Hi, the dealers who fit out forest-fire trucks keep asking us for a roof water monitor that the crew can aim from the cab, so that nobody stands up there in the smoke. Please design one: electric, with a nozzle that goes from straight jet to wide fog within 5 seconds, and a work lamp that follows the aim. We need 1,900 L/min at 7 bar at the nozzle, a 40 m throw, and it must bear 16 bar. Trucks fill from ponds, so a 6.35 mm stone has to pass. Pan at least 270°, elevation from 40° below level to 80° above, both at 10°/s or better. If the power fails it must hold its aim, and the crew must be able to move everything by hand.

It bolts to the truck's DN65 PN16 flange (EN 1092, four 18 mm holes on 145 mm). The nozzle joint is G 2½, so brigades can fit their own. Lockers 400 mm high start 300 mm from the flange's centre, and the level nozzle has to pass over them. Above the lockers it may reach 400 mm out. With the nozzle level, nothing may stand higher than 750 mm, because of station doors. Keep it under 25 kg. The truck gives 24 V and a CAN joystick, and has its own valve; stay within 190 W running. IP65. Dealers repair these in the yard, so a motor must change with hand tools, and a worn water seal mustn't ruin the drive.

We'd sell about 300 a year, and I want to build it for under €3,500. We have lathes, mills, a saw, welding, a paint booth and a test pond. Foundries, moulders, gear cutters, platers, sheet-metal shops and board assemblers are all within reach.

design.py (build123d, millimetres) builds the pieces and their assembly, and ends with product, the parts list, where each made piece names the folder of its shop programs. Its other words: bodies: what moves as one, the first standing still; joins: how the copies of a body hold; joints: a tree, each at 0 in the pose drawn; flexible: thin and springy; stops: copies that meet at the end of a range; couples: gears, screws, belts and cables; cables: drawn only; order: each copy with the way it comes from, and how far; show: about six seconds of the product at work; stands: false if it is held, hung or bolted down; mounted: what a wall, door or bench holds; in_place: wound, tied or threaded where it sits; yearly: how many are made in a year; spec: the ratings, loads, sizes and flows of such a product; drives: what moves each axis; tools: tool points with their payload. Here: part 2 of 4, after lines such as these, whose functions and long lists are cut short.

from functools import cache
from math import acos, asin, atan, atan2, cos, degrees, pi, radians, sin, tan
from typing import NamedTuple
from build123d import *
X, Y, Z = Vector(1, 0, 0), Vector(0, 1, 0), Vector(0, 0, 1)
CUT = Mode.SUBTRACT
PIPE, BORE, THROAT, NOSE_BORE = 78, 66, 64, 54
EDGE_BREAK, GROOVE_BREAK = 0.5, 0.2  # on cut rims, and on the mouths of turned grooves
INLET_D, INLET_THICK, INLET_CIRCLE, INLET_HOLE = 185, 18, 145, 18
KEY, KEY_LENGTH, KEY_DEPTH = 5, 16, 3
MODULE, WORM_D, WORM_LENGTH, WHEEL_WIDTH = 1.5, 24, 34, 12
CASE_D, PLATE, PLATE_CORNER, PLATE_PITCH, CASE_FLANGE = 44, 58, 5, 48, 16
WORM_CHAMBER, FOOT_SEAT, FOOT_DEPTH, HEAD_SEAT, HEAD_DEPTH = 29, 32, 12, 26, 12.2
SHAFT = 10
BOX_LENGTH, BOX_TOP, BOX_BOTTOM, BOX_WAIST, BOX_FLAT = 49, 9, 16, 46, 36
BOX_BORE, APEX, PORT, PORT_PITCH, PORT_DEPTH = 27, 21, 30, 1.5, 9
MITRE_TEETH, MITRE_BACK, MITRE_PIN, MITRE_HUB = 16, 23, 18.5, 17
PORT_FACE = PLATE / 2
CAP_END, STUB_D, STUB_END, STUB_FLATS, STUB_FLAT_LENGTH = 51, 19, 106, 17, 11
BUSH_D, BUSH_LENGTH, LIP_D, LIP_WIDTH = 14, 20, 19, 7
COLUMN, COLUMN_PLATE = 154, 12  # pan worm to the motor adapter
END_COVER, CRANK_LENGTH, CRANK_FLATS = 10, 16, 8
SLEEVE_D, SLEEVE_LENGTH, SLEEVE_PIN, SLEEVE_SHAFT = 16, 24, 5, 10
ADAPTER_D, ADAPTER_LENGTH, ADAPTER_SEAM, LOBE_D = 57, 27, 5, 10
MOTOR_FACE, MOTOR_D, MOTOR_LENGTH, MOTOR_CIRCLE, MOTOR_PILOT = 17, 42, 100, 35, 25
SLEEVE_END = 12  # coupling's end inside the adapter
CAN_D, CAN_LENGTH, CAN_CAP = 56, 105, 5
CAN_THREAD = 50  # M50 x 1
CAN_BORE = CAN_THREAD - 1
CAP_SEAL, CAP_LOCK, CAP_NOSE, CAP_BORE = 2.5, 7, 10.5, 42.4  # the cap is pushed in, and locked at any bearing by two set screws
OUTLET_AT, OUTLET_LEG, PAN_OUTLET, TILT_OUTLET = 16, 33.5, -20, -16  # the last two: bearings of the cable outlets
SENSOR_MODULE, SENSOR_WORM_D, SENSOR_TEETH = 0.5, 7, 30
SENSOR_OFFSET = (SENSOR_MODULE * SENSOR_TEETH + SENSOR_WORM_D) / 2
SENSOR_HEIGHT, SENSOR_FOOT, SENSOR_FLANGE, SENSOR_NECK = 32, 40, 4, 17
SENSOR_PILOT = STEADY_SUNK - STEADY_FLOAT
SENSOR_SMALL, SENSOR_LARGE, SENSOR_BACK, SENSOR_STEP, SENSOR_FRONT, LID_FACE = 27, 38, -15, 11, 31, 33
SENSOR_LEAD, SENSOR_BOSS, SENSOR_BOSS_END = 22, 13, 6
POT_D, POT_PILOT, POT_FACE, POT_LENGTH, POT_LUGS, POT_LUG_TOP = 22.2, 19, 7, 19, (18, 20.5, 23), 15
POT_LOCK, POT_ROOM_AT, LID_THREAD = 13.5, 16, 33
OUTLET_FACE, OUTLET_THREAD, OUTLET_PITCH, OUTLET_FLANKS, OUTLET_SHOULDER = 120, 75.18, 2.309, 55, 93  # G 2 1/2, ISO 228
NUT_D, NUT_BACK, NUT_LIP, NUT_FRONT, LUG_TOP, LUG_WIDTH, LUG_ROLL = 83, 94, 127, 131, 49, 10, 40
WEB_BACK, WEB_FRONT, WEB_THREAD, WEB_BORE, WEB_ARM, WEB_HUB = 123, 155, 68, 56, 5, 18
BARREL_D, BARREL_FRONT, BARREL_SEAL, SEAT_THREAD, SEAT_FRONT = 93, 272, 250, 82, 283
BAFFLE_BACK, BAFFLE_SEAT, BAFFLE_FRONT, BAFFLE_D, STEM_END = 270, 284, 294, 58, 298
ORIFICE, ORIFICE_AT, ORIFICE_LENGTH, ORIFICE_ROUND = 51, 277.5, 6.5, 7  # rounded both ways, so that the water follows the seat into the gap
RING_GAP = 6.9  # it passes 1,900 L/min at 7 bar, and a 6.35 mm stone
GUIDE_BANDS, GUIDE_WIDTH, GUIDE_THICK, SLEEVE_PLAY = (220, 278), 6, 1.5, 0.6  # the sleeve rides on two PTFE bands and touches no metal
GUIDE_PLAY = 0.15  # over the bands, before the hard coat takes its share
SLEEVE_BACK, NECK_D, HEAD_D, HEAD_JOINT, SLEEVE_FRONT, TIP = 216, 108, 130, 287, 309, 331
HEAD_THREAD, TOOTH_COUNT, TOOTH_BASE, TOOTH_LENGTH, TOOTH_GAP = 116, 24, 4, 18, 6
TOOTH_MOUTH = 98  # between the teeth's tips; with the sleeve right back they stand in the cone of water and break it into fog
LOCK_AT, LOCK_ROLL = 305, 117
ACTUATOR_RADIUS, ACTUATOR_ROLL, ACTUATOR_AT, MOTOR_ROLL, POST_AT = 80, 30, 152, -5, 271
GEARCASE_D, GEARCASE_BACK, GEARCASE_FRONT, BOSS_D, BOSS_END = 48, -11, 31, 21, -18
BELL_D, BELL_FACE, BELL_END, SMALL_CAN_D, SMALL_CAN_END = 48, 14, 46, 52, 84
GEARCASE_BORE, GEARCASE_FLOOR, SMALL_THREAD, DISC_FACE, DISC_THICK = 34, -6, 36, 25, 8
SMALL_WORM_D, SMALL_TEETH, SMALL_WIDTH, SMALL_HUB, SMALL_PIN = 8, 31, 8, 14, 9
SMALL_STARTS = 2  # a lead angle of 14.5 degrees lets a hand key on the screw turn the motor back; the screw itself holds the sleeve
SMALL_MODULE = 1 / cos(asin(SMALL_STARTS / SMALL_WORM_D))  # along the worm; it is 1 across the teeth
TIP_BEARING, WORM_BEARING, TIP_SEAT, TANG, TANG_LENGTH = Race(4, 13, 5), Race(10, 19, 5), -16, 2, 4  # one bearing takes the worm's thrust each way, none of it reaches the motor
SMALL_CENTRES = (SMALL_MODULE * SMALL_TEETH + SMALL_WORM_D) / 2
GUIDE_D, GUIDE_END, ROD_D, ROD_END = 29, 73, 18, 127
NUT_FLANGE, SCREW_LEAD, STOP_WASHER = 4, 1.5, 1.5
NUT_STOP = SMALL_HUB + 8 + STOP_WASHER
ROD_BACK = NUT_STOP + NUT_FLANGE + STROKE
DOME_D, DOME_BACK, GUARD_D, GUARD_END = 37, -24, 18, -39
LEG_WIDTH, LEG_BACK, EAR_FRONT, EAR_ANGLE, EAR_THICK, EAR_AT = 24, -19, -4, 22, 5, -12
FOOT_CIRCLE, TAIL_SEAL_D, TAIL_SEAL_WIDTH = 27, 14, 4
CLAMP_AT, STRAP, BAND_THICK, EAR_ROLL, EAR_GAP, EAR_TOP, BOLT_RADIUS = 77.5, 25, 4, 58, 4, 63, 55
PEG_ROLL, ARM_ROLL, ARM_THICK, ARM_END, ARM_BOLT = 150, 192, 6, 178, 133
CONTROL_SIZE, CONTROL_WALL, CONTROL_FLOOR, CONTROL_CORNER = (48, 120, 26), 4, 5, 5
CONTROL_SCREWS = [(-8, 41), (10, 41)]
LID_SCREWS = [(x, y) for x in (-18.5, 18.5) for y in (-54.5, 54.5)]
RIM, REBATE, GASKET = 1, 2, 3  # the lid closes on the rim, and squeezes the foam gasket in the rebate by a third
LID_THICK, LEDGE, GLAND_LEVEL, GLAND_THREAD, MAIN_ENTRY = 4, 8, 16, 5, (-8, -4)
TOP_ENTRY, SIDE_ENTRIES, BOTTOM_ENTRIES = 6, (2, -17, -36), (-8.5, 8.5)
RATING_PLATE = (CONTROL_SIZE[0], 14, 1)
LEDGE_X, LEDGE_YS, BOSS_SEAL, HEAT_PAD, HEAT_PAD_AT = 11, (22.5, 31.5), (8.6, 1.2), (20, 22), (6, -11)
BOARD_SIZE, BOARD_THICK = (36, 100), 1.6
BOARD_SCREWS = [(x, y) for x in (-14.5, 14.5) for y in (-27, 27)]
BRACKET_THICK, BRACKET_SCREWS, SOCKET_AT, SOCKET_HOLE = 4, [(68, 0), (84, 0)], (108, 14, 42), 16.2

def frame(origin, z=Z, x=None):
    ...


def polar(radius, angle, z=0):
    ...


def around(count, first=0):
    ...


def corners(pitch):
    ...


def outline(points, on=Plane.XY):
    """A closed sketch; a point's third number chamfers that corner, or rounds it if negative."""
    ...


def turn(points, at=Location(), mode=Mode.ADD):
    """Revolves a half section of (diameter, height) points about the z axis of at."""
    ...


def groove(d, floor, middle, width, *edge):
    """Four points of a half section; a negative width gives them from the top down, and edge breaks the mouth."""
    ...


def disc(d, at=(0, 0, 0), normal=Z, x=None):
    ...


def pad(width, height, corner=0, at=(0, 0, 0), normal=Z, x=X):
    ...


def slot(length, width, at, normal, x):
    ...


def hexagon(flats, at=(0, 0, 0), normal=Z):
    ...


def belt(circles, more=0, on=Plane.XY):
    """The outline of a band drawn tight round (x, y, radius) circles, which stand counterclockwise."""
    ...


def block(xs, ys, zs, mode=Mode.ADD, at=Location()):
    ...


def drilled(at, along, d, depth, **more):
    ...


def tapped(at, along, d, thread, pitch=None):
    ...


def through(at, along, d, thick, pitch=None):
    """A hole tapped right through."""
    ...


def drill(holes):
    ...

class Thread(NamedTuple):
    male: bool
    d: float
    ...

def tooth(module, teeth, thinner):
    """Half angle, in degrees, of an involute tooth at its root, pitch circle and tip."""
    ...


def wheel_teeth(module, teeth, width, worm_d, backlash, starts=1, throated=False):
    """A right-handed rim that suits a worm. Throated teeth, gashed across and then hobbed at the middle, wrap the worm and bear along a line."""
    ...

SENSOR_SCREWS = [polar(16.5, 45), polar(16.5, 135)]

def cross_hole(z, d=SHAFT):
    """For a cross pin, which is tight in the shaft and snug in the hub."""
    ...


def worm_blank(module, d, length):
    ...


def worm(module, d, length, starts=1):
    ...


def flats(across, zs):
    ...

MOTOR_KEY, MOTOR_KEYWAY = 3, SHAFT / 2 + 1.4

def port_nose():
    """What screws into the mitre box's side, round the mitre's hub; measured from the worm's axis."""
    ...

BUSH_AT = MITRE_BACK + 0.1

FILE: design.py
def make_override_cap():
    with BuildPart() as part:
        turn([*port_nose(), (BOX_FLAT, PORT_FACE), (BOX_WAIST, PORT_FACE + 5), (BOX_WAIST, CAP_END - 5, -1), (40, CAP_END - 5), (40, CAP_END, -1), (LIP_D, CAP_END, 0.3), (LIP_D, CAP_END - LIP_WIDTH), (BUSH_D, CAP_END - LIP_WIDTH)])
    return part.part


STUB_HOLES = [cross_hole(MITRE_PIN), tapped((0, 0, STUB_END), -Z, 6, 12)]
MITRE_END = 8


def make_override_shaft():
    shaft = SHAFT - 0.04
    with BuildPart() as part:
        turn([(0, MITRE_END), (shaft, MITRE_END, 0.5), (shaft, CAP_END + 0.2), (STUB_D, CAP_END + 0.2, 0.3), (STUB_D, STUB_END, 1), (0, STUB_END)])
        flats(STUB_FLATS, (STUB_END - STUB_FLAT_LENGTH, STUB_END))
        drill(STUB_HOLES)
    return part.part


COLUMN_D, COLUMN_BORE, COLUMN_TOP = 36, 20, COLUMN - COLUMN_PLATE
COLUMN_THREAD = Thread(True, PORT, PORT_PITCH, COLUMN - 3, COLUMN_TOP + 2.5)
BUSH_TOP = BUSH_AT + BUSH_LENGTH


def make_pan_column():
    with BuildPart() as part:
        turn([*port_nose(), (COLUMN_D, PORT_FACE, 0.5), (COLUMN_D, COLUMN_TOP, 0.5), (PORT - 2.3, COLUMN_TOP), (PORT - 2.3, COLUMN_THREAD.end), (PORT, COLUMN_THREAD.end), (PORT, COLUMN_THREAD.start, 1),
              (COLUMN_BORE, COLUMN_THREAD.start), (COLUMN_BORE, BUSH_TOP + 3), (BUSH_D, BUSH_TOP + 3 - 0.3 * (COLUMN_BORE - BUSH_D))])
    return part.part


COLUMN_PLATE_HOLES = [through((x, y, COLUMN_PLATE), -Z, 5, COLUMN_PLATE) for x, y in corners(PLATE_PITCH)]
COLUMN_PLATE_THREAD = Thread(False, PORT, PORT_PITCH, 0, COLUMN_PLATE)


def make_column_plate():
    with BuildPart() as part:
        extrude(pad(PLATE, PLATE, PLATE_CORNER), COLUMN_PLATE)
        extrude(disc(PORT), COLUMN_PLATE, mode=CUT)
        drill(COLUMN_PLATE_HOLES)
    return part.part


PAN_SHAFT_TOP = COLUMN + SLEEVE_END - SLEEVE_LENGTH + SLEEVE_SHAFT
PAN_SHAFT_HOLES = [cross_hole(MITRE_PIN), cross_hole(PAN_SHAFT_TOP - SLEEVE_SHAFT + SLEEVE_PIN)]


def make_pan_shaft():
    shaft = SHAFT - 0.04
    with BuildPart() as part:
        turn([(0, MITRE_END), (shaft, MITRE_END, 0.5), (shaft, BUSH_TOP + 0.1), (12, BUSH_TOP + 0.1), (12, PAN_SHAFT_TOP - SLEEVE_SHAFT), (shaft, PAN_SHAFT_TOP - SLEEVE_SHAFT), (shaft, PAN_SHAFT_TOP, 0.5), (0, PAN_SHAFT_TOP)])
        drill(PAN_SHAFT_HOLES)
    return part.part


END_COVER_HOLES = [drilled((x, y, 0), -Z, 5.5, END_COVER + 1) for x, y in corners(PLATE_PITCH)]


def pilot():
    turn([(0, 0), (BOX_BORE - 0.06, 0), (BOX_BORE - 0.06, 2, 0.3), (0, 2)])


def make_end_cover():
    with BuildPart() as part:
        extrude(pad(PLATE, PLATE, PLATE_CORNER), -END_COVER)
        pilot()
        turn([(0, 2), (11, 2), (11, LIP_WIDTH - END_COVER), (LIP_D, LIP_WIDTH - END_COVER), (LIP_D, 0.3 - END_COVER), (LIP_D + 0.6, -END_COVER), (0, -END_COVER)], mode=CUT)
        drill(END_COVER_HOLES)
    return part.part


MOTOR_SCREWS, MOTOR_SCREW_SEAT = [polar(MOTOR_CIRCLE / 2, a) for a in around(4)], -7
ADAPTER_HOLES = [*[drilled((x, y, 0), -Z, 5.5, ADAPTER_LENGTH + 1) for x, y in corners(PLATE_PITCH)], *[drilled(p, -Z, 4.5, MOTOR_FACE + 1) for p in MOTOR_SCREWS]]
ADAPTER_THREAD = Thread(False, CAN_THREAD, 1, 3 - ADAPTER_LENGTH, -MOTOR_FACE - 2)
ADAPTER_BORE = 19


def can_socket(end, way):
    """A can's mouth at the height end: a plain band for the O-ring, then the fine thread."""
    return [(CAN_THREAD + 0.2, end, 0.4), (CAN_THREAD + 0.2, end + 3 * way), (CAN_THREAD, end + 3 * way)]


def can_nose(end, way, bore):
    """What screws into such a mouth, from its bore out to its shoulder."""
    return [(bore, end + 7.5 * way), (CAN_THREAD, end + 7.5 * way, 0.6), (CAN_THREAD, end + 2.6 * way), (47.7, end + 2.6 * way), (47.7, end)]


ADAPTER_ROOM = [*can_socket(-ADAPTER_LENGTH, 1)[1:], (CAN_THREAD, ADAPTER_THREAD.end), (CAN_THREAD + 0.5, ADAPTER_THREAD.end), (CAN_THREAD + 0.5, -MOTOR_FACE), (MOTOR_PILOT + 0.05, -MOTOR_FACE),
                (MOTOR_PILOT + 0.05, 3 - MOTOR_FACE), (ADAPTER_BORE, 3 - MOTOR_FACE), (ADAPTER_BORE, 2), (0, 2)]


def adapter_outline(less=0):
    radius = ADAPTER_D / 2 - less
    with BuildSketch() as sketch:
        Circle(radius)
        for angle in (45, 135):
            SlotCenterToCenter(PLATE_PITCH * 2**0.5, LOBE_D - 2 * less, rotation=angle)
        fillet(sketch.vertices().filter_by(lambda v: abs(Vector(v).length - radius) < 0.01 and min(abs(v.X), abs(v.Y)) > 1), 5.5 + less)
    return sketch.sketch


SEAM_STEP = 0.4


def make_motor_adapter():
    with BuildPart() as part:
        extrude(adapter_outline(SEAM_STEP), -ADAPTER_SEAM)
        extrude(Pos(0, 0, -ADAPTER_SEAM) * adapter_outline(), ADAPTER_SEAM - ADAPTER_LENGTH)
        pilot()
        turn([(0, -ADAPTER_LENGTH - 1), (CAN_THREAD + 1, -ADAPTER_LENGTH - 1), (CAN_THREAD + 1, -ADAPTER_LENGTH), (CAN_THREAD + 0.2, 0.4 - ADAPTER_LENGTH), *ADAPTER_ROOM], mode=CUT)
        for place in MOTOR_SCREWS:
            extrude(disc(7.5, place), MOTOR_SCREW_SEAT, mode=CUT)
        drill(ADAPTER_HOLES)
    return part.part


CAN_NOSE = Thread(True, CAN_THREAD, 1, 7.5, 2.6)
CAN_HOLES = [through(polar(CAN_D / 2, a, CAP_LOCK - CAN_LENGTH), polar(-1, a), 3, (CAN_D - CAN_BORE) / 2) for a in around(2, 30)]


def make_motor_can():
    end = -CAN_LENGTH
    with BuildPart() as part:
        turn([*can_nose(0, 1, MOTOR_D + 2), (CAN_D - 2, 0), (CAN_D, -8), *groove(CAN_D, CAN_D - 0.8, -20.5, -1, GROOVE_BREAK), (CAN_D, end, 0.4), (CAN_BORE, end, 0.7), (CAN_BORE, -6), (MOTOR_D + 2, -3)])
        drill(CAN_HOLES)
    return part.part


CAP_FLOOR = 2
CAP_HOLE = drilled((OUTLET_AT, 0, -CAN_CAP), Z, 8, CAN_CAP + CAP_FLOOR + 1)


def make_can_cap():
    nose = CAN_BORE - 0.1
    with BuildPart() as part:
        turn([(0, CAP_FLOOR), (CAP_BORE, CAP_FLOOR), (CAP_BORE, CAP_NOSE), (nose, CAP_NOSE, 0.5), *groove(nose, CAN_D - 10, CAP_LOCK, -3.2), *groove(nose, CAN_BORE - 2.4, CAP_SEAL, -2), (nose, 0),
              (CAN_D - 1.5, 0), (CAN_D - 1.5, -CAN_CAP, -1.5), (0, -CAN_CAP)])
        drill([CAP_HOLE])
    return part.part


# Position sensor: a small worm on the worm shaft's tip turns a potentiometer

SENSOR_AXIS = frame((0, -SENSOR_OFFSET, SENSOR_HEIGHT), X, Z)
SENSOR_HOLES = [drilled(p + Z * SENSOR_FLANGE, -Z, 3.4, SENSOR_FLANGE + 1) for p in SENSOR_SCREWS]
SENSOR_TIP = drilled((0, 0, -SENSOR_PILOT), Z, 9.5, SENSOR_PILOT + SENSOR_HEIGHT + 7.5)
SENSOR_ENTRY = drilled((SENSOR_LEAD, -SENSOR_OFFSET, SENSOR_BOSS_END), Z, 8, 14)
SENSOR_THREAD = Thread(False, LID_THREAD, 1, SENSOR_FRONT - 2, SENSOR_FRONT - 5.5, SENSOR_AXIS)
POT_SEAT, POT_ROOM, LID_SEAL = POT_D + 0.1, LID_THREAD - 1, LID_THREAD + 0.9
POT_HOLE = through((0, -SENSOR_LARGE / 2, POT_LOCK), Y, 3, (SENSOR_LARGE - POT_SEAT) / 2).seen(SENSOR_AXIS)  # its set screw keeps the potentiometer's zero
SENSOR_TOP = SENSOR_HEIGHT + 12.5


@cache
def sensor_casting():
    with BuildPart() as part:
        turn([(0, SENSOR_BACK), (SENSOR_SMALL, SENSOR_BACK, -2.5), (SENSOR_SMALL, SENSOR_STEP, -1), (SENSOR_LARGE, SENSOR_STEP, -1), (SENSOR_LARGE, SENSOR_FRONT + 1), (0, SENSOR_FRONT + 1)], SENSOR_AXIS)
        turn([(0, -SENSOR_PILOT - 1), (HEAD_SEAT + 2, -SENSOR_PILOT - 1), (HEAD_SEAT + 2, -1), (SENSOR_FOOT, -1), (SENSOR_FOOT, SENSOR_FLANGE, -1), (0, SENSOR_FLANGE)])
        extrude(belt([(0, 0, SENSOR_NECK / 2), (0, -SENSOR_OFFSET, SENSOR_NECK / 2)], 0, Plane.XY.offset(1)), SENSOR_TOP - 1, dir=Z)
        fillet(part.edges(Select.NEW), 1)
        turn([(0, 0), (SENSOR_BOSS, 0, -1), (SENSOR_BOSS, 15), (0, 15)], Pos(SENSOR_ENTRY.at))
        fillet(part.edges(Select.NEW), 1.5)
    return part.part


def make_sensor_housing():
    with BuildPart() as part:
        add(sensor_casting())
        turn([(0, -8), (50, -8), (50, 0), (HEAD_SEAT - 0.06, 0), (HEAD_SEAT - 0.06, -SENSOR_PILOT, 0.3), (20, -SENSOR_PILOT), (20, 1 - SENSOR_PILOT), (0, 1 - SENSOR_PILOT)], mode=CUT)
        turn([(0, SENSOR_FRONT + 2), (44, SENSOR_FRONT + 2), (44, SENSOR_FRONT), (LID_SEAL, SENSOR_FRONT, 0.3), (LID_SEAL, SENSOR_THREAD.start), (LID_THREAD, SENSOR_THREAD.start), (LID_THREAD, SENSOR_THREAD.end),
              (POT_ROOM, SENSOR_THREAD.end), (POT_ROOM, POT_ROOM_AT), (POT_SEAT, POT_ROOM_AT), (POT_SEAT, POT_FACE), (POT_PILOT, POT_FACE), (POT_PILOT, SENSOR_BACK + 4), (0, SENSOR_BACK + 4)], SENSOR_AXIS, CUT)
        drill([*SENSOR_HOLES, SENSOR_TIP, SENSOR_ENTRY, POT_HOLE])
    return part.part


LID_DISH, LID_BORE, LID_FLOOR = 0.8, 28, SENSOR_FRONT - 1.5
SENSOR_LID_THREAD = Thread(True, LID_THREAD, 1, SENSOR_THREAD.end + 0.3, SENSOR_THREAD.start)
SENSOR_LID_HOLES = [drilled((x, 0, LID_FACE - LID_DISH), -Z, 2, 1.2) for x in (-9, 9)]  # for a pin spanner


def make_sensor_lid():  # hollow, so that it clears the potentiometer and its cores
    end, neck = SENSOR_LID_THREAD.start, SENSOR_LID_THREAD.end
    with BuildPart() as part:
        turn([(0, LID_FLOOR), (LID_BORE, LID_FLOOR), (LID_BORE, end), (LID_THREAD, end, 0.5), (LID_THREAD, neck), (LID_SEAL - 2.4, neck), (LID_SEAL - 2.4, SENSOR_FRONT), (SENSOR_LARGE, SENSOR_FRONT),
              (SENSOR_LARGE, LID_FACE, 0.5), (SENSOR_LARGE - 5, LID_FACE), (SENSOR_LARGE - 8, LID_FACE - LID_DISH), (0, LID_FACE - LID_DISH)])
        drill(SENSOR_LID_HOLES)
    return part.part


# Fog nozzle; z runs along the jet, x is up


def rolled(angle):
    """Turned about the jet, from the top toward the near side."""
    return Rot(0, 0, -angle)


NUT_THREAD, GASKET_D = Thread(False, OUTLET_THREAD, OUTLET_PITCH, NUT_BACK, OUTLET_FACE - 1, flanks=OUTLET_FLANKS), 76  # the gasket is trapped behind the thread
NUT_BLANK = [(OUTLET_THREAD, NUT_BACK, 0.8), (NUT_D + 2, NUT_BACK), (2 * LUG_TOP + 1, NUT_BACK + 6), (2 * LUG_TOP + 1, NUT_FRONT - 3), (NUT_D + 9, NUT_FRONT), (WEB_THREAD + 0.3, NUT_FRONT),
             (WEB_THREAD + 0.3, NUT_LIP), (GASKET_D + 0.2, NUT_LIP), (GASKET_D + 0.2, NUT_THREAD.end), (OUTLET_THREAD, NUT_THREAD.end)]


def nut_outline():
    with BuildSketch() as sketch:
        Circle(NUT_D / 2)
        with PolarLocations(LUG_TOP / 2, 3, -LUG_ROLL):
            RectangleRounded(LUG_TOP, LUG_WIDTH, 3.5)
        fillet(sketch.vertices().filter_by(lambda v: abs(Vector(v).length - NUT_D / 2) < 0.01 and abs(v.Y) > 1), 4.5)
    return sketch.sketch


def make_coupling_nut():
    with BuildPart() as part:
        turn(NUT_BLANK)
        extrude(Pos(0, 0, NUT_BACK) * nut_outline(), NUT_FRONT - NUT_BACK, mode=Mode.INTERSECT)
    return part.part


WEB_NOSE, WEB_START, WEB_SEAL = 65, WEB_BACK + 8, WEB_FRONT - 5
WEB_THREADS = [Thread(True, WEB_THREAD, 1.5, WEB_FRONT - 10, NUT_FRONT + 3), Thread(False, 10, 1.5, WEB_FRONT, WEB_START)]


def web_window():
    with BuildSketch() as sketch:
        Circle(WEB_BORE / 2)
        Circle(WEB_HUB / 2, mode=CUT)
        with PolarLocations(WEB_BORE / 2, 3, 60):
            Rectangle(WEB_BORE, WEB_ARM, mode=CUT)
        fillet(sketch.vertices().filter_by(lambda v: abs(v.Y) > 1), 4.5)
    return sketch.faces().sort_by(Axis.X)[-1]


def make_web_sleeve():
    with BuildPart() as part:
        turn([(WEB_BORE + 6, WEB_BACK), (72, WEB_BACK, 0.5), (72, NUT_LIP), (WEB_THREAD, NUT_LIP), *groove(WEB_THREAD, WEB_THREAD - 2.3, NUT_FRONT + 1.5, 3), (WEB_THREAD, WEB_THREADS[0].start, 1), (WEB_NOSE, WEB_THREADS[0].start), *groove(WEB_NOSE, 61.8, WEB_SEAL, 2.7),
              (WEB_NOSE, WEB_FRONT, 0.5), (10, WEB_FRONT), (10, WEB_START), (WEB_BORE, WEB_START)])
        for angle in around(3):
            extrude(Pos(0, 0, WEB_BACK) * Rot(0, 0, angle) * web_window(), WEB_FRONT - WEB_BACK, dir=Z, mode=CUT)
    return part.part


BARREL_BACK, BARREL_BORE, SLEEVE_BORE = NUT_FRONT + 0.3, 78, BARREL_D + SLEEVE_PLAY
GUIDE_FLOOR, GUIDE_GROOVE = SLEEVE_BORE - 2 * GUIDE_THICK - GUIDE_PLAY, GUIDE_WIDTH + 0.2
BARREL_THREADS = [Thread(False, WEB_THREAD, 1.5, BARREL_BACK, WEB_FRONT - 10), Thread(False, SEAT_THREAD, 1.5, BARREL_FRONT, BARREL_FRONT - 13)]
EAR_PLACES = [(rolled(ACTUATOR_ROLL + side * EAR_ANGLE) * frame((BARREL_D / 2 + EAR_THICK, 0, ACTUATOR_AT + EAR_AT), X)) for side in (1, -1)]
BARREL_HOLES = [tapped((0, 0, -EAR_THICK), -Z, 4, 7.5).seen(place) for place in EAR_PLACES]


def make_barrel():
    rear, front = BARREL_THREADS
    with BuildPart() as part:
        turn([(WEB_THREAD, BARREL_BACK, 0.5), (NUT_D, BARREL_BACK), (BARREL_D, BARREL_BACK + 1.5, EDGE_BREAK), *groove(BARREL_D, GUIDE_FLOOR, GUIDE_BANDS[0], GUIDE_GROOVE, GROOVE_BREAK),
              *groove(BARREL_D, SLEEVE_BORE - 4.8, BARREL_SEAL, 4, GROOVE_BREAK), (BARREL_D, BARREL_FRONT, 0.5), (SEAT_THREAD, BARREL_FRONT, 0.5),
              (SEAT_THREAD, front.end), (SEAT_THREAD + 0.5, front.end), (SEAT_THREAD + 0.5, front.end - 3), (BARREL_BORE, front.end - 3), (BARREL_BORE, WEB_FRONT + 20), (WEB_BORE, WEB_FRONT + 4), (WEB_BORE, WEB_FRONT),
              (WEB_NOSE + 0.1, WEB_FRONT), (WEB_NOSE + 0.1, rear.end + 2.5, 0.5), (WEB_THREAD + 0.5, rear.end + 2.5), (WEB_THREAD + 0.5, rear.end), (WEB_THREAD, rear.end)])
        drill(BARREL_HOLES)
    return part.part


SEAT_RING_THREAD = Thread(True, SEAT_THREAD, 1.5, BARREL_FRONT - 12, BARREL_FRONT - 2.5)


def make_seat_ring():
    back, relief = SEAT_RING_THREAD.start, SEAT_RING_THREAD.end
    with BuildPart() as part:
        turn([(BARREL_BORE - 1, back), (SEAT_THREAD, back, 1), (SEAT_THREAD, relief), (SEAT_THREAD - 2.3, relief), (SEAT_THREAD - 2.3, BARREL_FRONT), (BARREL_D - 0.2, BARREL_FRONT),
              *groove(BARREL_D - 0.2, GUIDE_FLOOR, GUIDE_BANDS[1], GUIDE_GROOVE), (BARREL_D - 0.2, SEAT_FRONT, 0.5), (ORIFICE + 2 * (SEAT_FRONT - ORIFICE_AT), SEAT_FRONT),
              (ORIFICE, ORIFICE_AT, -ORIFICE_ROUND), (ORIFICE, ORIFICE_AT - ORIFICE_LENGTH, -ORIFICE_ROUND)])
    return part.part


STEM_THREADS = [Thread(True, 10, 1.5, WEB_FRONT - 20, WEB_FRONT - 2.5), Thread(True, 10, 1.5, STEM_END, BAFFLE_SEAT - 3)]


STEM_FLATS, STEM_FLATS_AT = 12, (WEB_FRONT + 4, WEB_FRONT + 14)


def make_stem():
    rear = STEM_THREADS[0]
    with BuildPart() as part:
        turn([(0, rear.start), (10, rear.start, 1), (10, rear.end), (7.8, rear.end), (7.8, WEB_FRONT), (14, WEB_FRONT), (14, BAFFLE_BACK), (10, BAFFLE_BACK), (10, STEM_END, 1), (0, STEM_END)])
        flats(STEM_FLATS, STEM_FLATS_AT)
    return part.part


def make_baffle():  # its cone lies at 45 degrees, like the seat ring's
    nose = ORIFICE - 2 * (ORIFICE_AT - BAFFLE_BACK + RING_GAP * 2**0.5)
    with BuildPart() as part:
        turn([(10.1, BAFFLE_BACK), (nose, BAFFLE_BACK), (BAFFLE_D, BAFFLE_BACK + (BAFFLE_D - nose) / 2), (BAFFLE_D, BAFFLE_FRONT, 1), (28, BAFFLE_FRONT, 0.5), (28, BAFFLE_SEAT), (10.1, BAFFLE_SEAT)])
    return part.part


HEAD_BORE = 112
SLEEVE_THREAD = Thread(True, HEAD_THREAD, 1.5, HEAD_JOINT + 11, HEAD_JOINT + 2.5)
POST_FACE = HEAD_D / 2 - 0.5
POST_PLACE = rolled(ACTUATOR_ROLL) * frame((POST_FACE, 0, POST_AT), X)
POST_WASHER, POST_THREAD = 1.6, 13
POST_TAPPED, POST_DRILLED = 13.5, 15.5  # the hole's flat floor leaves a wall over the bore in which the sleeve's seal runs
POST_HOLE = tapped((0, 0, 0), -Z, 8, POST_TAPPED)._replace(depth=POST_DRILLED, flat=True).seen(POST_PLACE)


def make_pattern_sleeve():
    with BuildPart() as part:
        turn([(SLEEVE_BORE, SLEEVE_BACK, 0.5), (SLEEVE_BORE + 4, SLEEVE_BACK), (NECK_D, SLEEVE_BACK + 5), (NECK_D, 251, -3), (HEAD_D, 263, -2), (HEAD_D, HEAD_JOINT, 1), (HEAD_THREAD - 2.3, HEAD_JOINT), (HEAD_THREAD - 2.3, SLEEVE_THREAD.end),
              (HEAD_THREAD, SLEEVE_THREAD.end), (HEAD_THREAD, SLEEVE_THREAD.start, 1), (HEAD_BORE - 0.2, SLEEVE_THREAD.start), (HEAD_BORE - 0.2, SLEEVE_FRONT, 0.5), (SLEEVE_BORE, SLEEVE_FRONT)])
        extrude(POST_PLACE * disc(16.5), 3, mode=CUT)
        drill([POST_HOLE])
    return part.part


HEAD_RING_THREAD = Thread(False, HEAD_THREAD, 1.5, HEAD_JOINT, HEAD_JOINT + 12)
LOCK_PLACE = rolled(LOCK_ROLL) * frame((HEAD_BORE / 2 - 0.1 + 6, 0, LOCK_AT), X)
LOCK_HOLE = through((0, 0, 0), -Z, 6, 6).seen(LOCK_PLACE)


def make_head_ring():
    step = SLEEVE_FRONT + TOOTH_BASE + 0.1
    with BuildPart() as part:
        turn([(HEAD_THREAD, HEAD_JOINT, 0.5), (HEAD_D - 4, HEAD_JOINT), (HEAD_D - 7, TIP, -2), (HEAD_THREAD, TIP), (NECK_D + 0.6, TIP - 9), (NECK_D + 0.6, step), (HEAD_BORE, step), (HEAD_BORE, HEAD_RING_THREAD.end + 2.5),
              (HEAD_THREAD + 0.5, HEAD_RING_THREAD.end + 2.5), (HEAD_THREAD + 0.5, HEAD_RING_THREAD.end), (HEAD_THREAD, HEAD_RING_THREAD.end)])
        extrude(LOCK_PLACE * disc(8), 5, mode=CUT)
        drill([LOCK_HOLE])
    return part.part


def make_tooth_ring():
    root = SLEEVE_FRONT + TOOTH_BASE
    with BuildPart() as part:
        turn([(SLEEVE_BORE, SLEEVE_FRONT), (HEAD_BORE - 0.3, SLEEVE_FRONT), (HEAD_BORE - 0.3, root), (NECK_D, root), (NECK_D, root + TOOTH_LENGTH), (TOOTH_MOUTH, root + TOOTH_LENGTH), (SLEEVE_BORE, root + 5)])
        with BuildSketch(Plane.XY.offset(root + 1)):
            with PolarLocations(NECK_D / 2 - 4, TOOTH_COUNT):
                Rectangle(14, TOOTH_GAP)
        extrude(amount=TOOTH_LENGTH, mode=CUT)
    return part.part


# Pattern actuator; z runs along its screw, y along its motor

MOTOR_AXIS = frame((SMALL_CENTRES, 0, 0), Y, X)
FOOT_TURN = rolled(ACTUATOR_ROLL - MOTOR_ROLL)
CASE_SCREWS = [polar(FOOT_CIRCLE / 2, a) for a in around(3, 60)]
CASE_HOLES = [drilled(p + Z * GEARCASE_FLOOR, -Z, 3.4, 6) for p in CASE_SCREWS]
CASE_THREADS = [Thread(False, SMALL_THREAD, 1.5, GEARCASE_FRONT, GEARCASE_FRONT - 10), Thread(False, SMALL_THREAD, 1, BELL_END - 2, BELL_END - 10, MOTOR_AXIS)]
BELL_SEAL = SMALL_THREAD + 0.9
SMALL_CHAMBER, SMALL_CHAMBER_END, WORM_SEAT = 15, TIP_SEAT + TIP_BEARING.width, DISC_FACE - WORM_BEARING.width


@cache
def gearcase_casting():
    with BuildPart() as part:
        turn([(0, GEARCASE_BACK - 1), (GEARCASE_D, GEARCASE_BACK - 1), (GEARCASE_D, GEARCASE_FRONT + 1, -4), (0, GEARCASE_FRONT + 1)])
        with BuildSketch(Plane(MOTOR_AXIS).offset(BOSS_END)):
            Circle(BOSS_D / 2)
            Rectangle(SMALL_CENTRES, BOSS_D, align=(Align.MAX, Align.CENTER))
        extrude(amount=BELL_FACE - BOSS_END)
        fillet(part.edges(Select.NEW), 1.2)
        turn([(0, BELL_FACE), (BELL_D, BELL_FACE, -1), (BELL_D, BELL_END + 1), (0, BELL_END + 1)], MOTOR_AXIS)
        with BuildSketch(Plane(MOTOR_AXIS)):  # fills the nook between barrel and motor bell
            Circle(BELL_D / 2 - 1.5)
            with Locations((-SMALL_CENTRES, -GEARCASE_BACK)):
                Rectangle(SMALL_CENTRES + 1, GEARCASE_D, align=(Align.MIN, Align.MAX), mode=Mode.INTERSECT)
        extrude(amount=BELL_FACE + 1)
    return part.part


def make_actuator_case():
    barrel, bell = CASE_THREADS
    with BuildPart() as part:
        add(gearcase_casting())
        extrude(disc(DOME_D + 0.1, (0, 0, GEARCASE_BACK)), -BELL_D / 2, mode=CUT)  # pilot for the foot
        turn([(0, GEARCASE_FRONT + 2), (50, GEARCASE_FRONT + 2), (50, GEARCASE_FRONT), (SMALL_THREAD, GEARCASE_FRONT), (SMALL_THREAD, barrel.end), (SMALL_THREAD - 1.5, barrel.end), (SMALL_THREAD - 1.5, GEARCASE_FLOOR),
              (18, GEARCASE_FLOOR), (18, GEARCASE_BACK), (0, GEARCASE_BACK)], mode=CUT)
        turn([(0, BELL_END + 2), (52, BELL_END + 2), (52, BELL_END), (BELL_SEAL, BELL_END, 0.3), (BELL_SEAL, bell.start), (SMALL_THREAD, bell.start), (SMALL_THREAD, bell.end), (SMALL_THREAD - 1, bell.end), (SMALL_THREAD - 1, DISC_FACE),
              (WORM_BEARING.outside, DISC_FACE), (WORM_BEARING.outside, WORM_SEAT), (SMALL_CHAMBER, WORM_SEAT), (SMALL_CHAMBER, SMALL_CHAMBER_END),
              (TIP_BEARING.outside, SMALL_CHAMBER_END), (TIP_BEARING.outside, TIP_SEAT), (9, TIP_SEAT), (9, TIP_SEAT - 0.5), (0, TIP_SEAT - 0.5)], MOTOR_AXIS, CUT)
        drill(CASE_HOLES)
    return part.part


FOOT_HOLES = [tapped(p + Z * GEARCASE_BACK, -Z, 3, 6.5).seen(FOOT_TURN.inverse()) for p in CASE_SCREWS]
EAR_HOLES = [drilled(polar(BARREL_D / 2 + EAR_THICK, side * EAR_ANGLE, EAR_AT) - X * ACTUATOR_RADIUS, polar(-1, side * EAR_ANGLE), 4.5, EAR_THICK + 1) for side in (1, -1)]
GUARD_BORE, SCREW_PASS, FOOT_STEP = 12, 10, GEARCASE_BACK - 1.5  # the guard takes a 6 mm socket
TAIL_SEAL_AT = GEARCASE_BACK - 8 - TAIL_SEAL_WIDTH


def foot_outline():
    """The ring round the bearing, the leg, and the saddle with its two ears."""
    ear = lambda r, a, side: tuple(Vector(r, side * a).rotate(Axis.Z, side * EAR_ANGLE) - X * ACTUATOR_RADIUS)[:2]
    top, sole = BARREL_D / 2 + EAR_THICK, BARREL_D / 2 - 4
    root = (top - LEG_WIDTH / 2 * sin(radians(EAR_ANGLE))) / cos(radians(EAR_ANGLE)) - ACTUATOR_RADIUS
    half = lambda side: [(0, side * LEG_WIDTH / 2), (root, side * LEG_WIDTH / 2), (*ear(top, 6, side), -1), ear(sole, 6, side)]
    with BuildSketch() as sketch:
        add(outline(half(1) + half(-1)[::-1]))
        Circle(DOME_D / 2)
        with Locations((-ACTUATOR_RADIUS, 0)):
            Circle(BARREL_D / 2, mode=CUT)
        fillet(sketch.vertices().filter_by(lambda v: abs(abs(v.Y) - LEG_WIDTH / 2) < 0.01), 3.2)
    return sketch.sketch


def make_actuator_foot():
    with BuildPart() as part:
        extrude(Pos(0, 0, LEG_BACK) * foot_outline(), EAR_FRONT - LEG_BACK, dir=Z)
        turn([(0, GEARCASE_BACK), (DOME_D, GEARCASE_BACK), (DOME_D, FOOT_STEP), (GEARCASE_D + 2, FOOT_STEP), (GEARCASE_D + 2, 0), (0, 0)], mode=CUT)
        turn([(0, LEG_BACK), (DOME_D, LEG_BACK), (DOME_D, DOME_BACK, -4), (GUARD_D, DOME_BACK), (GUARD_D, GUARD_END, 0.5), (0, GUARD_END)])
        turn([(0, GEARCASE_BACK), (22.6, GEARCASE_BACK), (22, GEARCASE_BACK - 0.3), (22, GEARCASE_BACK - 7), (16, GEARCASE_BACK - 7), (16, GEARCASE_BACK - 8), (TAIL_SEAL_D, GEARCASE_BACK - 8),
              (TAIL_SEAL_D, TAIL_SEAL_AT), (SCREW_PASS, TAIL_SEAL_AT), (SCREW_PASS, TAIL_SEAL_AT - 3), (GUARD_BORE, TAIL_SEAL_AT - 3), (GUARD_BORE, GUARD_END), (0, GUARD_END)], mode=CUT)
        drill([*FOOT_HOLES, *EAR_HOLES])
    return part.part


GUIDE_THREAD = Thread(True, SMALL_THREAD, 1.5, GEARCASE_FRONT - 9, GEARCASE_FRONT - 2.5)
ROD_SEAL = GUIDE_END - 6


def make_rod_guide():
    bore = ROD_D + 0.16  # the two hard coats take half of this play
    with BuildPart() as part:
        turn([(26, SMALL_HUB, 0.3), (GEARCASE_BORE + 0.4, SMALL_HUB, 0.5), (GEARCASE_BORE + 0.4, GUIDE_THREAD.start), (SMALL_THREAD, GUIDE_THREAD.start, 0.5), (SMALL_THREAD, GUIDE_THREAD.end), (SMALL_THREAD - 2.3, GUIDE_THREAD.end),
              (SMALL_THREAD - 2.3, GEARCASE_FRONT), (SMALL_THREAD + 3, GEARCASE_FRONT), (SMALL_THREAD + 3, GEARCASE_FRONT + 1.5, 0.8), (GUIDE_D, GEARCASE_FRONT + 1.5), (GUIDE_D, GUIDE_END, -1.5), (bore, GUIDE_END, 0.5),
              *groove(bore, ROD_D + 3.3, ROD_SEAL, -2.7), (bore, ROD_BACK, 0.3), (ROD_D + 4, ROD_BACK), (ROD_D + 4, NUT_STOP), (26, NUT_STOP)])
    return part.part


ROD_THREAD = Thread(False, 14, 1, ROD_BACK, ROD_BACK + 12)
POST_D, POST_LENGTH = 10, 25
ROD_HOLE = drilled((ROD_D / 2, 0, POST_AT - ACTUATOR_AT), -X, POST_D + 0.1, ROD_D + 2)
ROD_BORE = drilled((0, 0, ROD_BACK), Z, 14, 42, thread=12, pitch=1)


def make_rod():
    with BuildPart() as part:
        turn([(0, ROD_BACK), (ROD_D, ROD_BACK, 0.3), (ROD_D, ROD_END, 1), (0, ROD_END)])
        drill([ROD_HOLE, ROD_BORE])
    return part.part


DRIVE_NUT_THREADS = [Thread(True, 14, 1, ROD_BACK + 10, ROD_BACK + 1.5), Thread(False, 10, SCREW_LEAD, ROD_BACK + 10, ROD_BACK - NUT_FLANGE + 1)]


def make_drive_nut():
    back = ROD_BACK - NUT_FLANGE
    with BuildPart() as part:
        turn([(10, back + 1), (16, back + 1), (16, back), (ROD_D + 3.5, back, 0.3), (ROD_D + 3.5, ROD_BACK, 0.3), (12.6, ROD_BACK), (12.6, ROD_BACK + 1.5), (14, ROD_BACK + 1.5), (14, ROD_BACK + 10, 0.6), (10, ROD_BACK + 10)])
    return part.part


SCREW_END, SCREW_FLATS, SCREW_HEXAGON = GUARD_END + 1, 6, 8
SCREW_THREAD = Thread(True, 10, SCREW_LEAD, ROD_BACK + 11, NUT_STOP + 0.5)

SCREW_HOLE = cross_hole(SMALL_PIN)
SCREW_SECTION = [(0, SCREW_END), (8, SCREW_END, 0.5), (8, GEARCASE_BACK), (12, GEARCASE_BACK), (12, -SMALL_WIDTH / 2), (10, -SMALL_WIDTH / 2), (10, SCREW_THREAD.start, 1), (0, SCREW_THREAD.start)]


def make_lead_screw():  # the hexagon at its rear takes a socket
    with BuildPart() as part:
        turn(SCREW_SECTION)
        extrude(disc(SHAFT, (0, 0, SCREW_END)) - hexagon(SCREW_FLATS, (0, 0, SCREW_END)), SCREW_HEXAGON, mode=CUT)
        drill([SCREW_HOLE])
    return part.part


SMALL_WHEEL_HOLE, SMALL_BACKLASH = cross_hole(SMALL_PIN, SLEEVE_D), 0.1
SMALL_WHEEL_HUB = [(SHAFT, -SMALL_WIDTH / 2, 0.3), (SLEEVE_D, -SMALL_WIDTH / 2), (SLEEVE_D, SMALL_HUB, 0.8), (SHAFT, SMALL_HUB, 0.3)]


def make_pattern_wheel():
    with BuildPart() as part:
        wheel_teeth(SMALL_MODULE, SMALL_TEETH, SMALL_WIDTH, SMALL_WORM_D, SMALL_BACKLASH, SMALL_STARTS)
        extrude(disc(SLEEVE_D), SMALL_HUB, both=True, mode=CUT)
        turn(SMALL_WHEEL_HUB)
        drill([SMALL_WHEEL_HOLE])
    return part.part


SMALL_LENGTH, SMALL_WORM_END = 14, DISC_FACE + TANG_LENGTH + 1
SMALL_NECK = worm_blank(SMALL_MODULE, SMALL_WORM_D, SMALL_LENGTH)[0][0]
SMALL_WORM_SECTION = [(0, TIP_SEAT + 0.2), (TIP_BEARING.bore - 0.01, TIP_SEAT + 0.2, 0.3), (TIP_BEARING.bore - 0.01, SMALL_CHAMBER_END + 0.1), (SMALL_NECK, SMALL_CHAMBER_END + 0.1),
                      *worm_blank(SMALL_MODULE, SMALL_WORM_D, SMALL_LENGTH), (SMALL_NECK, SMALL_LENGTH / 2 + 3), (12, SMALL_LENGTH / 2 + 6), (12, WORM_SEAT), (WORM_BEARING.bore + 0.01, WORM_SEAT),
                      (WORM_BEARING.bore + 0.01, DISC_FACE), (8, DISC_FACE), (8, SMALL_WORM_END, 0.3), (0, SMALL_WORM_END)]


def make_pattern_worm():  # the motor's tang drives the slot in its end
    with BuildPart() as part:
        turn([p for p in SMALL_WORM_SECTION if p not in worm_blank(SMALL_MODULE, SMALL_WORM_D, SMALL_LENGTH)])
        add(worm(SMALL_MODULE, SMALL_WORM_D, SMALL_LENGTH, SMALL_STARTS))
        block((-5, 5), (-TANG / 2, TANG / 2), (SMALL_WORM_END - TANG_LENGTH - 0.5, SMALL_WORM_END), CUT)
    return part.part


DISC_D, DISC_BORE, DISC_SCREWS, DISC_SUNK = SMALL_THREAD - 1.1, 10.1, [(0, 9.5), (0, -9.5)], 3.2
DISC_HOLES = [drilled((x, y, 0), Z, 3.4, DISC_THICK + 1) for x, y in DISC_SCREWS]


def make_motor_disc():  # it also holds the outer ring of the worm's bearing
    with BuildPart() as part:
        turn([(DISC_BORE, 0.5), (SMALL_CHAMBER, 0.5), (SMALL_CHAMBER, 0), (DISC_D, 0, 0.3), (DISC_D, DISC_THICK, 0.3), (DISC_BORE, DISC_THICK, 0.3)])
        for x, y in DISC_SCREWS:
            extrude(disc(6, (x, y, 0)), DISC_SUNK, mode=CUT)
        drill(DISC_HOLES)
    return part.part


SMALL_CAN_BORE, SMALL_CAN_FLOOR = 30, SMALL_CAN_END - 6
SMALL_CAN_THREADS = [Thread(True, SMALL_THREAD, 1, BELL_END - 9, BELL_END - 2), Thread(False, 8, 1.25, SMALL_CAN_END, SMALL_CAN_FLOOR)]


def make_actuator_can():  # its nose clamps the motor's disc
    nose, (male, _) = DISC_FACE + DISC_THICK, SMALL_CAN_THREADS
    with BuildPart() as part:
        turn([(SMALL_CAN_BORE, nose, 0.3), (SMALL_THREAD - 1.4, nose, 0.3), (SMALL_THREAD - 1.4, male.start), (SMALL_THREAD, male.start, 0.5), (SMALL_THREAD, male.end), (SMALL_THREAD - 1.5, male.end), (SMALL_THREAD - 1.5, BELL_END + 0.1),
              (SMALL_CAN_D - 3, BELL_END + 0.1), (SMALL_CAN_D, BELL_END + 3), (SMALL_CAN_D, SMALL_CAN_END, -2), (8, SMALL_CAN_END), (8, SMALL_CAN_FLOOR), (SMALL_CAN_BORE, SMALL_CAN_FLOOR)])
    return part.part


# Lamp clamp; band and arm lie along x, the peg along z

BAND_OUTSIDE, BAND_BEND, BAND_FLAT = PIPE / 2 + BAND_THICK, BAND_THICK, 4  # a short flat lies between the ring and each ear's bend
BAND_KNEE = Vector(BAND_OUTSIDE + BAND_BEND, -BAND_FLAT)  # centre of that bend, seen from where the ring ends
BAND_END = degrees(asin((EAR_GAP / 2 + BAND_THICK + BAND_BEND) / BAND_KNEE.length) - atan2(BAND_KNEE.Y, BAND_KNEE.X))
BAND_EARS = EAR_GAP / 2 + BAND_THICK
BAND_HOLES = [drilled((BOLT_RADIUS, side * BAND_EARS, 0), -side * Y, 6.6, BAND_THICK + 1) for side in (1, -1)]


def make_clamp_band():
    centre = BAND_KNEE.rotate(Axis.Z, BAND_END)
    with BuildPart() as part:
        with BuildSketch():
            with BuildLine():
                for ring, bend in ((PIPE / 2, BAND_BEND + BAND_THICK), (BAND_OUTSIDE, BAND_BEND)):
                    CenterArc((0, 0), ring, BAND_END, 180 - BAND_END)
                    knee = CenterArc(centre, bend, 180 + BAND_END, 90 - BAND_END)
                    Line(polar(ring, BAND_END), knee @ 0)
                    Line(knee @ 1, (EAR_TOP, centre.Y - bend))
                Line((EAR_TOP, EAR_GAP / 2), (EAR_TOP, BAND_EARS))
                mirror(about=Plane.XZ)
            make_face()
        extrude(amount=STRAP / 2, both=True)
        fillet(part.edges().filter_by(Axis.Y).group_by(Axis.X)[-1], 3)
        drill(BAND_HOLES)
    return part.part


def make_lamp_arm():
    with BuildPart() as part:
        extrude(outline([(BAND_OUTSIDE, -STRAP / 2), (ARM_END, -STRAP / 2, -3), (ARM_END, STRAP / 2, -3), (BAND_OUTSIDE, STRAP / 2)], Plane.XZ), ARM_THICK / 2, both=True)
        extrude(disc(9, (ARM_BOLT, 0, 0), Y), ARM_THICK, both=True, mode=CUT)
    return part.part


def make_lashing_peg():
    with BuildPart() as part:
        turn([(0, 0), (14, 0, 2), (14, 23), (28, 23, 0.5), (28, 26, 0.5), (0, 26)])
    return part.part


# Control box; z points out of its lid

HALF_X, HALF_Y = CONTROL_SIZE[0] / 2, CONTROL_SIZE[1] / 2
GLAND_HOLES = [through(at, along, 12, CONTROL_WALL, 1.5) for at, along in
               (((TOP_ENTRY, HALF_Y, GLAND_LEVEL), -Y), *[((HALF_X, y, GLAND_LEVEL), -X) for y in SIDE_ENTRIES], *[((x, -HALF_Y, GLAND_LEVEL), Y) for x in BOTTOM_ENTRIES])]
CONTROL_HOLES = [*[tapped((x, y, CONTROL_SIZE[2] - REBATE), -Z, 3, 7) for x, y in LID_SCREWS], *[tapped((x, y, LEDGE), -Z, 3, 5.2)._replace(depth=6.1) for x, y in BOARD_SCREWS],
                 *[drilled((x, y, CONTROL_FLOOR), -Z, 4.5, CONTROL_FLOOR + 1, sunk=9) for x, y in CONTROL_SCREWS]]
POST_SIZE = 9
ROOMS = [(CONTROL_SIZE[0] - 2 * CONTROL_WALL, CONTROL_SIZE[1] - 2 * POST_SIZE), (CONTROL_SIZE[0] - 2 * POST_SIZE, CONTROL_SIZE[1] - 2 * CONTROL_WALL)]
ROOM_CORNER = 3.5
# Wells under the board, as width, length and middle; they leave it four ledges
WELLS = [(2 * LEDGE_X, ROOMS[1][1], 0), (ROOMS[0][0], 2 * LEDGE_YS[0], 0), *[(ROOMS[0][0], ROOMS[0][1] / 2 - LEDGE_YS[1], side * (ROOMS[0][1] / 2 + LEDGE_YS[1]) / 2) for side in (1, -1)]]
MAIN_HOLE = through((*MAIN_ENTRY, LID_THICK), -Z, 20, LID_THICK, 1.5)


def inside_rim(less=0):
    return pad(*[side - 2 * (RIM + less) for side in CONTROL_SIZE[:2]], CONTROL_CORNER - RIM - less)


def make_control_box():
    with BuildPart() as part:
        extrude(pad(*CONTROL_SIZE[:2], CONTROL_CORNER), CONTROL_SIZE[2])
        extrude(Pos(0, 0, CONTROL_SIZE[2]) * inside_rim(), -REBATE, mode=CUT)
        for room in ROOMS:
            extrude(pad(*room, ROOM_CORNER, (0, 0, LEDGE)), CONTROL_SIZE[2], mode=CUT)
        for wide, long, middle in WELLS:
            extrude(pad(wide, long, ROOM_CORNER, (0, middle, CONTROL_FLOOR)), LEDGE, mode=CUT)
        for x, y in CONTROL_SCREWS:
            extrude(disc(BOSS_SEAL[0], (x, y, 0)), BOSS_SEAL[1], mode=CUT)
        drill([*CONTROL_HOLES, *GLAND_HOLES])
    return part.part


def lid_plate(sketch, thick):
    extrude(sketch, thick)
    for x, y in LID_SCREWS:
        extrude(disc(3.4, (x, y, 0)), thick, mode=CUT)


def make_control_lid():
    with BuildPart() as part:
        lid_plate(pad(*CONTROL_SIZE[:2], CONTROL_CORNER), LID_THICK)
        drill([MAIN_HOLE])
    return part.part


def make_lid_gasket():  # closed-cell EPDM foam, drawn as cut
    with BuildPart() as part:
        lid_plate(inside_rim(0.1), GASKET)
        for room in ROOMS:
            extrude(pad(*room, ROOM_CORNER), GASKET, mode=CUT)
    return part.part


def make_rating_plate():
    wide, high, thick = RATING_PLATE
    with BuildPart() as part:
        lid_plate(pad(wide, high, CONTROL_CORNER, (0, HALF_Y - high / 2, 0)), thick)
    return part.part


def make_drive_board():
    with BuildPart() as part:
        extrude(pad(*BOARD_SIZE, 2), BOARD_THICK)
        for x, y in BOARD_SCREWS:
            extrude(disc(3.2, (x, y, 0)), BOARD_THICK, mode=CUT)
    return part.part


BRACKET_XS, BRACKET_WIDTH, BRACKET_TAB, BRACKET_TOP = (60, 122), 16, 94, 56


def make_socket_bracket():
    (x, y, z), low, t = SOCKET_AT, INLET_THICK, BRACKET_THICK
    with BuildPart() as part:
        extrude(outline([(-BRACKET_WIDTH / 2, low), (y + t, low, -2 * t), (y + t, BRACKET_TOP), (y, BRACKET_TOP), (y, low + t, -t), (-BRACKET_WIDTH / 2, low + t)], Plane.YZ.offset(BRACKET_TAB)), BRACKET_XS[1] - BRACKET_TAB, dir=X)
        block((BRACKET_XS[0], BRACKET_TAB), (-BRACKET_WIDTH / 2, BRACKET_WIDTH / 2), (low, low + t))
        extrude(disc(SOCKET_HOLE, SOCKET_AT, Y), t, mode=CUT)
        for u, v in BRACKET_SCREWS:
            extrude(disc(5.5, (u, v, low)), t, mode=CUT)
    return part.part


# Bought parts

KEY_SIZE = {3: 2.5, 4: 3, 5: 4, 6: 5, 8: 6, 12: 10}


def shank(d, length, top=0):
    lead = min(0.12 * d, 0.6)
    return [(0, -length), (d - 2 * lead, -length), (d, lead - length), (d, top)]


def make_cap_screw(d, length):
    head = {3: 5.5, 4: 7, 5: 8.5, 6: 10, 8: 13, 12: 18}[d]
    with BuildPart() as part:
        turn([*shank(d, length), (head, 0), (head, d, d / 10), (0, d)])
        extrude(hexagon(KEY_SIZE[d], (0, 0, d)), -0.55 * d, mode=CUT)
    return part.part


def make_countersunk_screw(d, length):
    with BuildPart() as part:
        turn([*shank(d, length, -0.62 * d), (2.24 * d, 0), (0, 0)])
        extrude(hexagon(KEY_SIZE[d] - 0.5), -0.44 * d, mode=CUT)
    return part.part


def make_button_screw(d, length):
    head, key = {3: (5.7, 2), 5: (9.5, 3), 8: (14, 5)}[d]
    with BuildPart() as part:
        turn([*shank(d, length), (head, 0), (head, 0.13 * d), (1.05 * d, 0.55 * d, -0.5 * d), (0, 0.55 * d)])
        extrude(hexagon(key, (0, 0, 0.55 * d)), -0.35 * d, mode=CUT)
    return part.part


def make_set_screw(d, length):
    with BuildPart() as part:
        turn([*shank(d, length), (0, 0)])
        extrude(hexagon(d / 2), -0.39 * min(d + 3, length), mode=CUT)
    return part.part


def make_lock_nut(d):
    across, high, total = {6: (10, 5.2, 7), 8: (13, 6.8, 9.2), 10: (16, 8.4, 11.4)}[d]
    with BuildPart() as part:
        extrude(hexagon(across), high)
        turn([(0, high), (0.94 * across, high), (0.94 * across, total, -0.8), (0, total)])
        extrude(disc(d), total, mode=CUT)
    return part.part


def make_ring(bore, outside, length, edge=0):
    with BuildPart() as part:
        turn([(d, z, edge) if edge and d else (d, z) for d, z in ((bore, 0), (outside, 0), (outside, length), (bore, length))])
    return part.part


def make_dowel(d, length):
    return make_ring(0, d, length, d / 10)


def make_bearing(bore, outside, width):
    """Inner ring, and outer ring with the balls and their seals, which lie back from its faces; in the large sizes the row of balls runs in its groove."""
    split, land = bore + 0.32 * (outside - bore), outside - 0.24 * (outside - bore)
    edge, back = (1, 0.6) if width > 12 else (0.5, 0.6) if bore > 50 else (0.2, 0.3)
    race, balls = [groove(split + play, split + play - 3, width / 2, way * (0.4 * width - play)) if bore > 50 else [] for play, way in ((0, 1), (0.1, -1))]
    with BuildPart() as inner:
        turn([(bore, 0, min(edge, 0.5)), (split, 0, min(edge, 0.5)), *race, (split, width, min(edge, 0.5)), (bore, width, min(edge, 0.5))])
    with BuildPart() as outer:
        turn([(split + 0.1, back), (land, back), (land, 0), (outside, 0, edge), (outside, width, edge), (land, width), (land, width - back), (split + 0.1, width - back), *balls])
    return inner.part, outer.part


def make_o_ring(bore, cord):
    with BuildPart() as part:
        Torus((bore + cord) / 2, cord / 2)
    return part.part


def make_circlip(drive):
    """Drawn a little closer than the groove's floor, which it grips."""
    inner, lug, back = drive.clip[0] / 2 - 0.15, *drive.clip[1:]
    with BuildPart() as part:
        with BuildSketch():
            with Locations((-back / 4, 0)):
                Circle(inner + 0.75 * back)
            with PolarLocations(inner + lug / 2, 2, -8, 32):
                Circle(lug / 2)
                Circle(1.5, mode=CUT)
            Circle(inner, mode=CUT)
            with Locations((inner, 0)):
                Rectangle(20, 3, mode=CUT)
        extrude(amount=2.5)
    return part.part


def make_key():
    with BuildPart() as part:
        extrude(slot(KEY_LENGTH, KEY, (-KEY_DEPTH, 0, 0), X, Z), KEY)
    return part.part


def make_guide_band():
    """A strip laid round its groove, with a gap between its ends."""
    with BuildPart() as part:
        add(Pos(0, 0, -GUIDE_WIDTH / 2) * make_ring(GUIDE_FLOOR, GUIDE_FLOOR + 2 * GUIDE_THICK, GUIDE_WIDTH, 0.3))
        block((0, SLEEVE_BORE), (-1.5, 1.5), (-GUIDE_WIDTH, GUIDE_WIDTH), CUT, Rot(0, 0, 60))
    return part.part


def make_mitre():
    """A stock mitre gear, its apex at the origin."""
    cone, flank = MODULE * MITRE_TEETH / 2 * 2**0.5, tooth(MODULE, MITRE_TEETH * 2**0.5, 0.15)
    out, inner = Vector(1, 0, -1).normalized(), 1 - 6 / cone
    place = lambda r, a: Vector(1, 0, 1).normalized() * cone + out * (r * cos(radians(a)) - cone) + Y * (r * sin(radians(a)))
    flank = [(flank[0][0] - 0.3, flank[0][1]), *flank[1:]]

    def face(size):
        left, right = [[place(r, side * a) * size for r, a in flank] for side in (1, -1)]
        return Face(Wire([Edge.make_three_point_arc(*left), Edge.make_line(left[2], right[2]), Edge.make_three_point_arc(*right[::-1]), Edge.make_line(right[0], left[0])]))

    root = place(cone - 1.25 * MODULE, 0)
    with BuildPart() as part:
        turn([(SHAFT + 0.02, root.Z * inner), (2 * root.X * inner, root.Z * inner), (2 * root.X, root.Z), (MITRE_HUB, root.Z + root.X - MITRE_HUB / 2), (MITRE_HUB, MITRE_BACK), (SHAFT + 0.02, MITRE_BACK)])
        one = Solid.make_loft([face(size).outer_wire() for size in (0.995, inner + 0.005)], ruled=True)
        add([Rot(0, 0, angle) * one for angle in around(MITRE_TEETH)])
        drill([cross_hole(MITRE_PIN, MITRE_HUB)])
    return part.part


GEARMOTOR_HOLES = [tapped(p, -Z, 4, 8) for p in MOTOR_SCREWS]


def make_gearmotor():
    with BuildPart() as part:
        turn([(SHAFT + 0.1, -12), (SHAFT + 0.1, 2), (MOTOR_PILOT, 2, 0.3), (MOTOR_PILOT, 0), (MOTOR_D, 0, 0.5), *groove(MOTOR_D, MOTOR_D - 2, -39, -1.5), (MOTOR_D, 8 - MOTOR_LENGTH, 1), (MOTOR_D - 4, 8 - MOTOR_LENGTH), (MOTOR_D - 4, -MOTOR_LENGTH, 1), (0, -MOTOR_LENGTH), (0, -12)])
        drill(GEARMOTOR_HOLES)
    return part.part


def make_gearmotor_shaft():
    with BuildPart() as part:
        turn([(0, -11.9), (SHAFT - 0.02, -11.9), (SHAFT - 0.02, 18, 0.5), (0, 18)])
        extrude(slot(12, MOTOR_KEY - 0.04, (3, 0, 11), X, Z), MOTOR_KEYWAY - 3.2)
    return part.part


SMALL_MOTOR_HOLES = [tapped((x, y, 0), Z, 3, 4) for x, y in DISC_SCREWS]
SMALL_MOTOR_LENGTH = 43


def make_small_motor():
    with BuildPart() as part:
        turn([(4.1, 10), (4.1, -2.5), (10, -2.5, 0.3), (10, 0), (28, 0, 0.8), (28, SMALL_MOTOR_LENGTH - 5, 0.8), (24, SMALL_MOTOR_LENGTH - 5), (24, SMALL_MOTOR_LENGTH, 0.5), (0, SMALL_MOTOR_LENGTH), (0, 10)])
        drill(SMALL_MOTOR_HOLES)
    return part.part


def make_small_motor_shaft():
    tang = SMALL_WORM_END - TANG_LENGTH
    with BuildPart() as part:
        turn([(0, tang), (4, tang), (4, DISC_FACE + DISC_THICK + 9.9), (0, DISC_FACE + DISC_THICK + 9.9)])
        for side in (1, -1):
            block((-3, 3), sorted((side * (TANG - 0.06) / 2, side * TANG)), (tang, SMALL_WORM_END + 0.4), CUT)
    return part.part


def make_sensor_worm():
    with BuildPart() as part:
        add(worm(SENSOR_MODULE, SENSOR_WORM_D, 9))
        extrude(disc(4.03), 5, both=True, mode=CUT)
    return part.part


def make_sensor_wheel():
    with BuildPart() as part:
        wheel_teeth(SENSOR_MODULE, SENSOR_TEETH, 3, SENSOR_WORM_D, 0.12)
        extrude(disc(10), -8)
        extrude(disc(5.91), 8, both=True, mode=CUT)
    return part.part
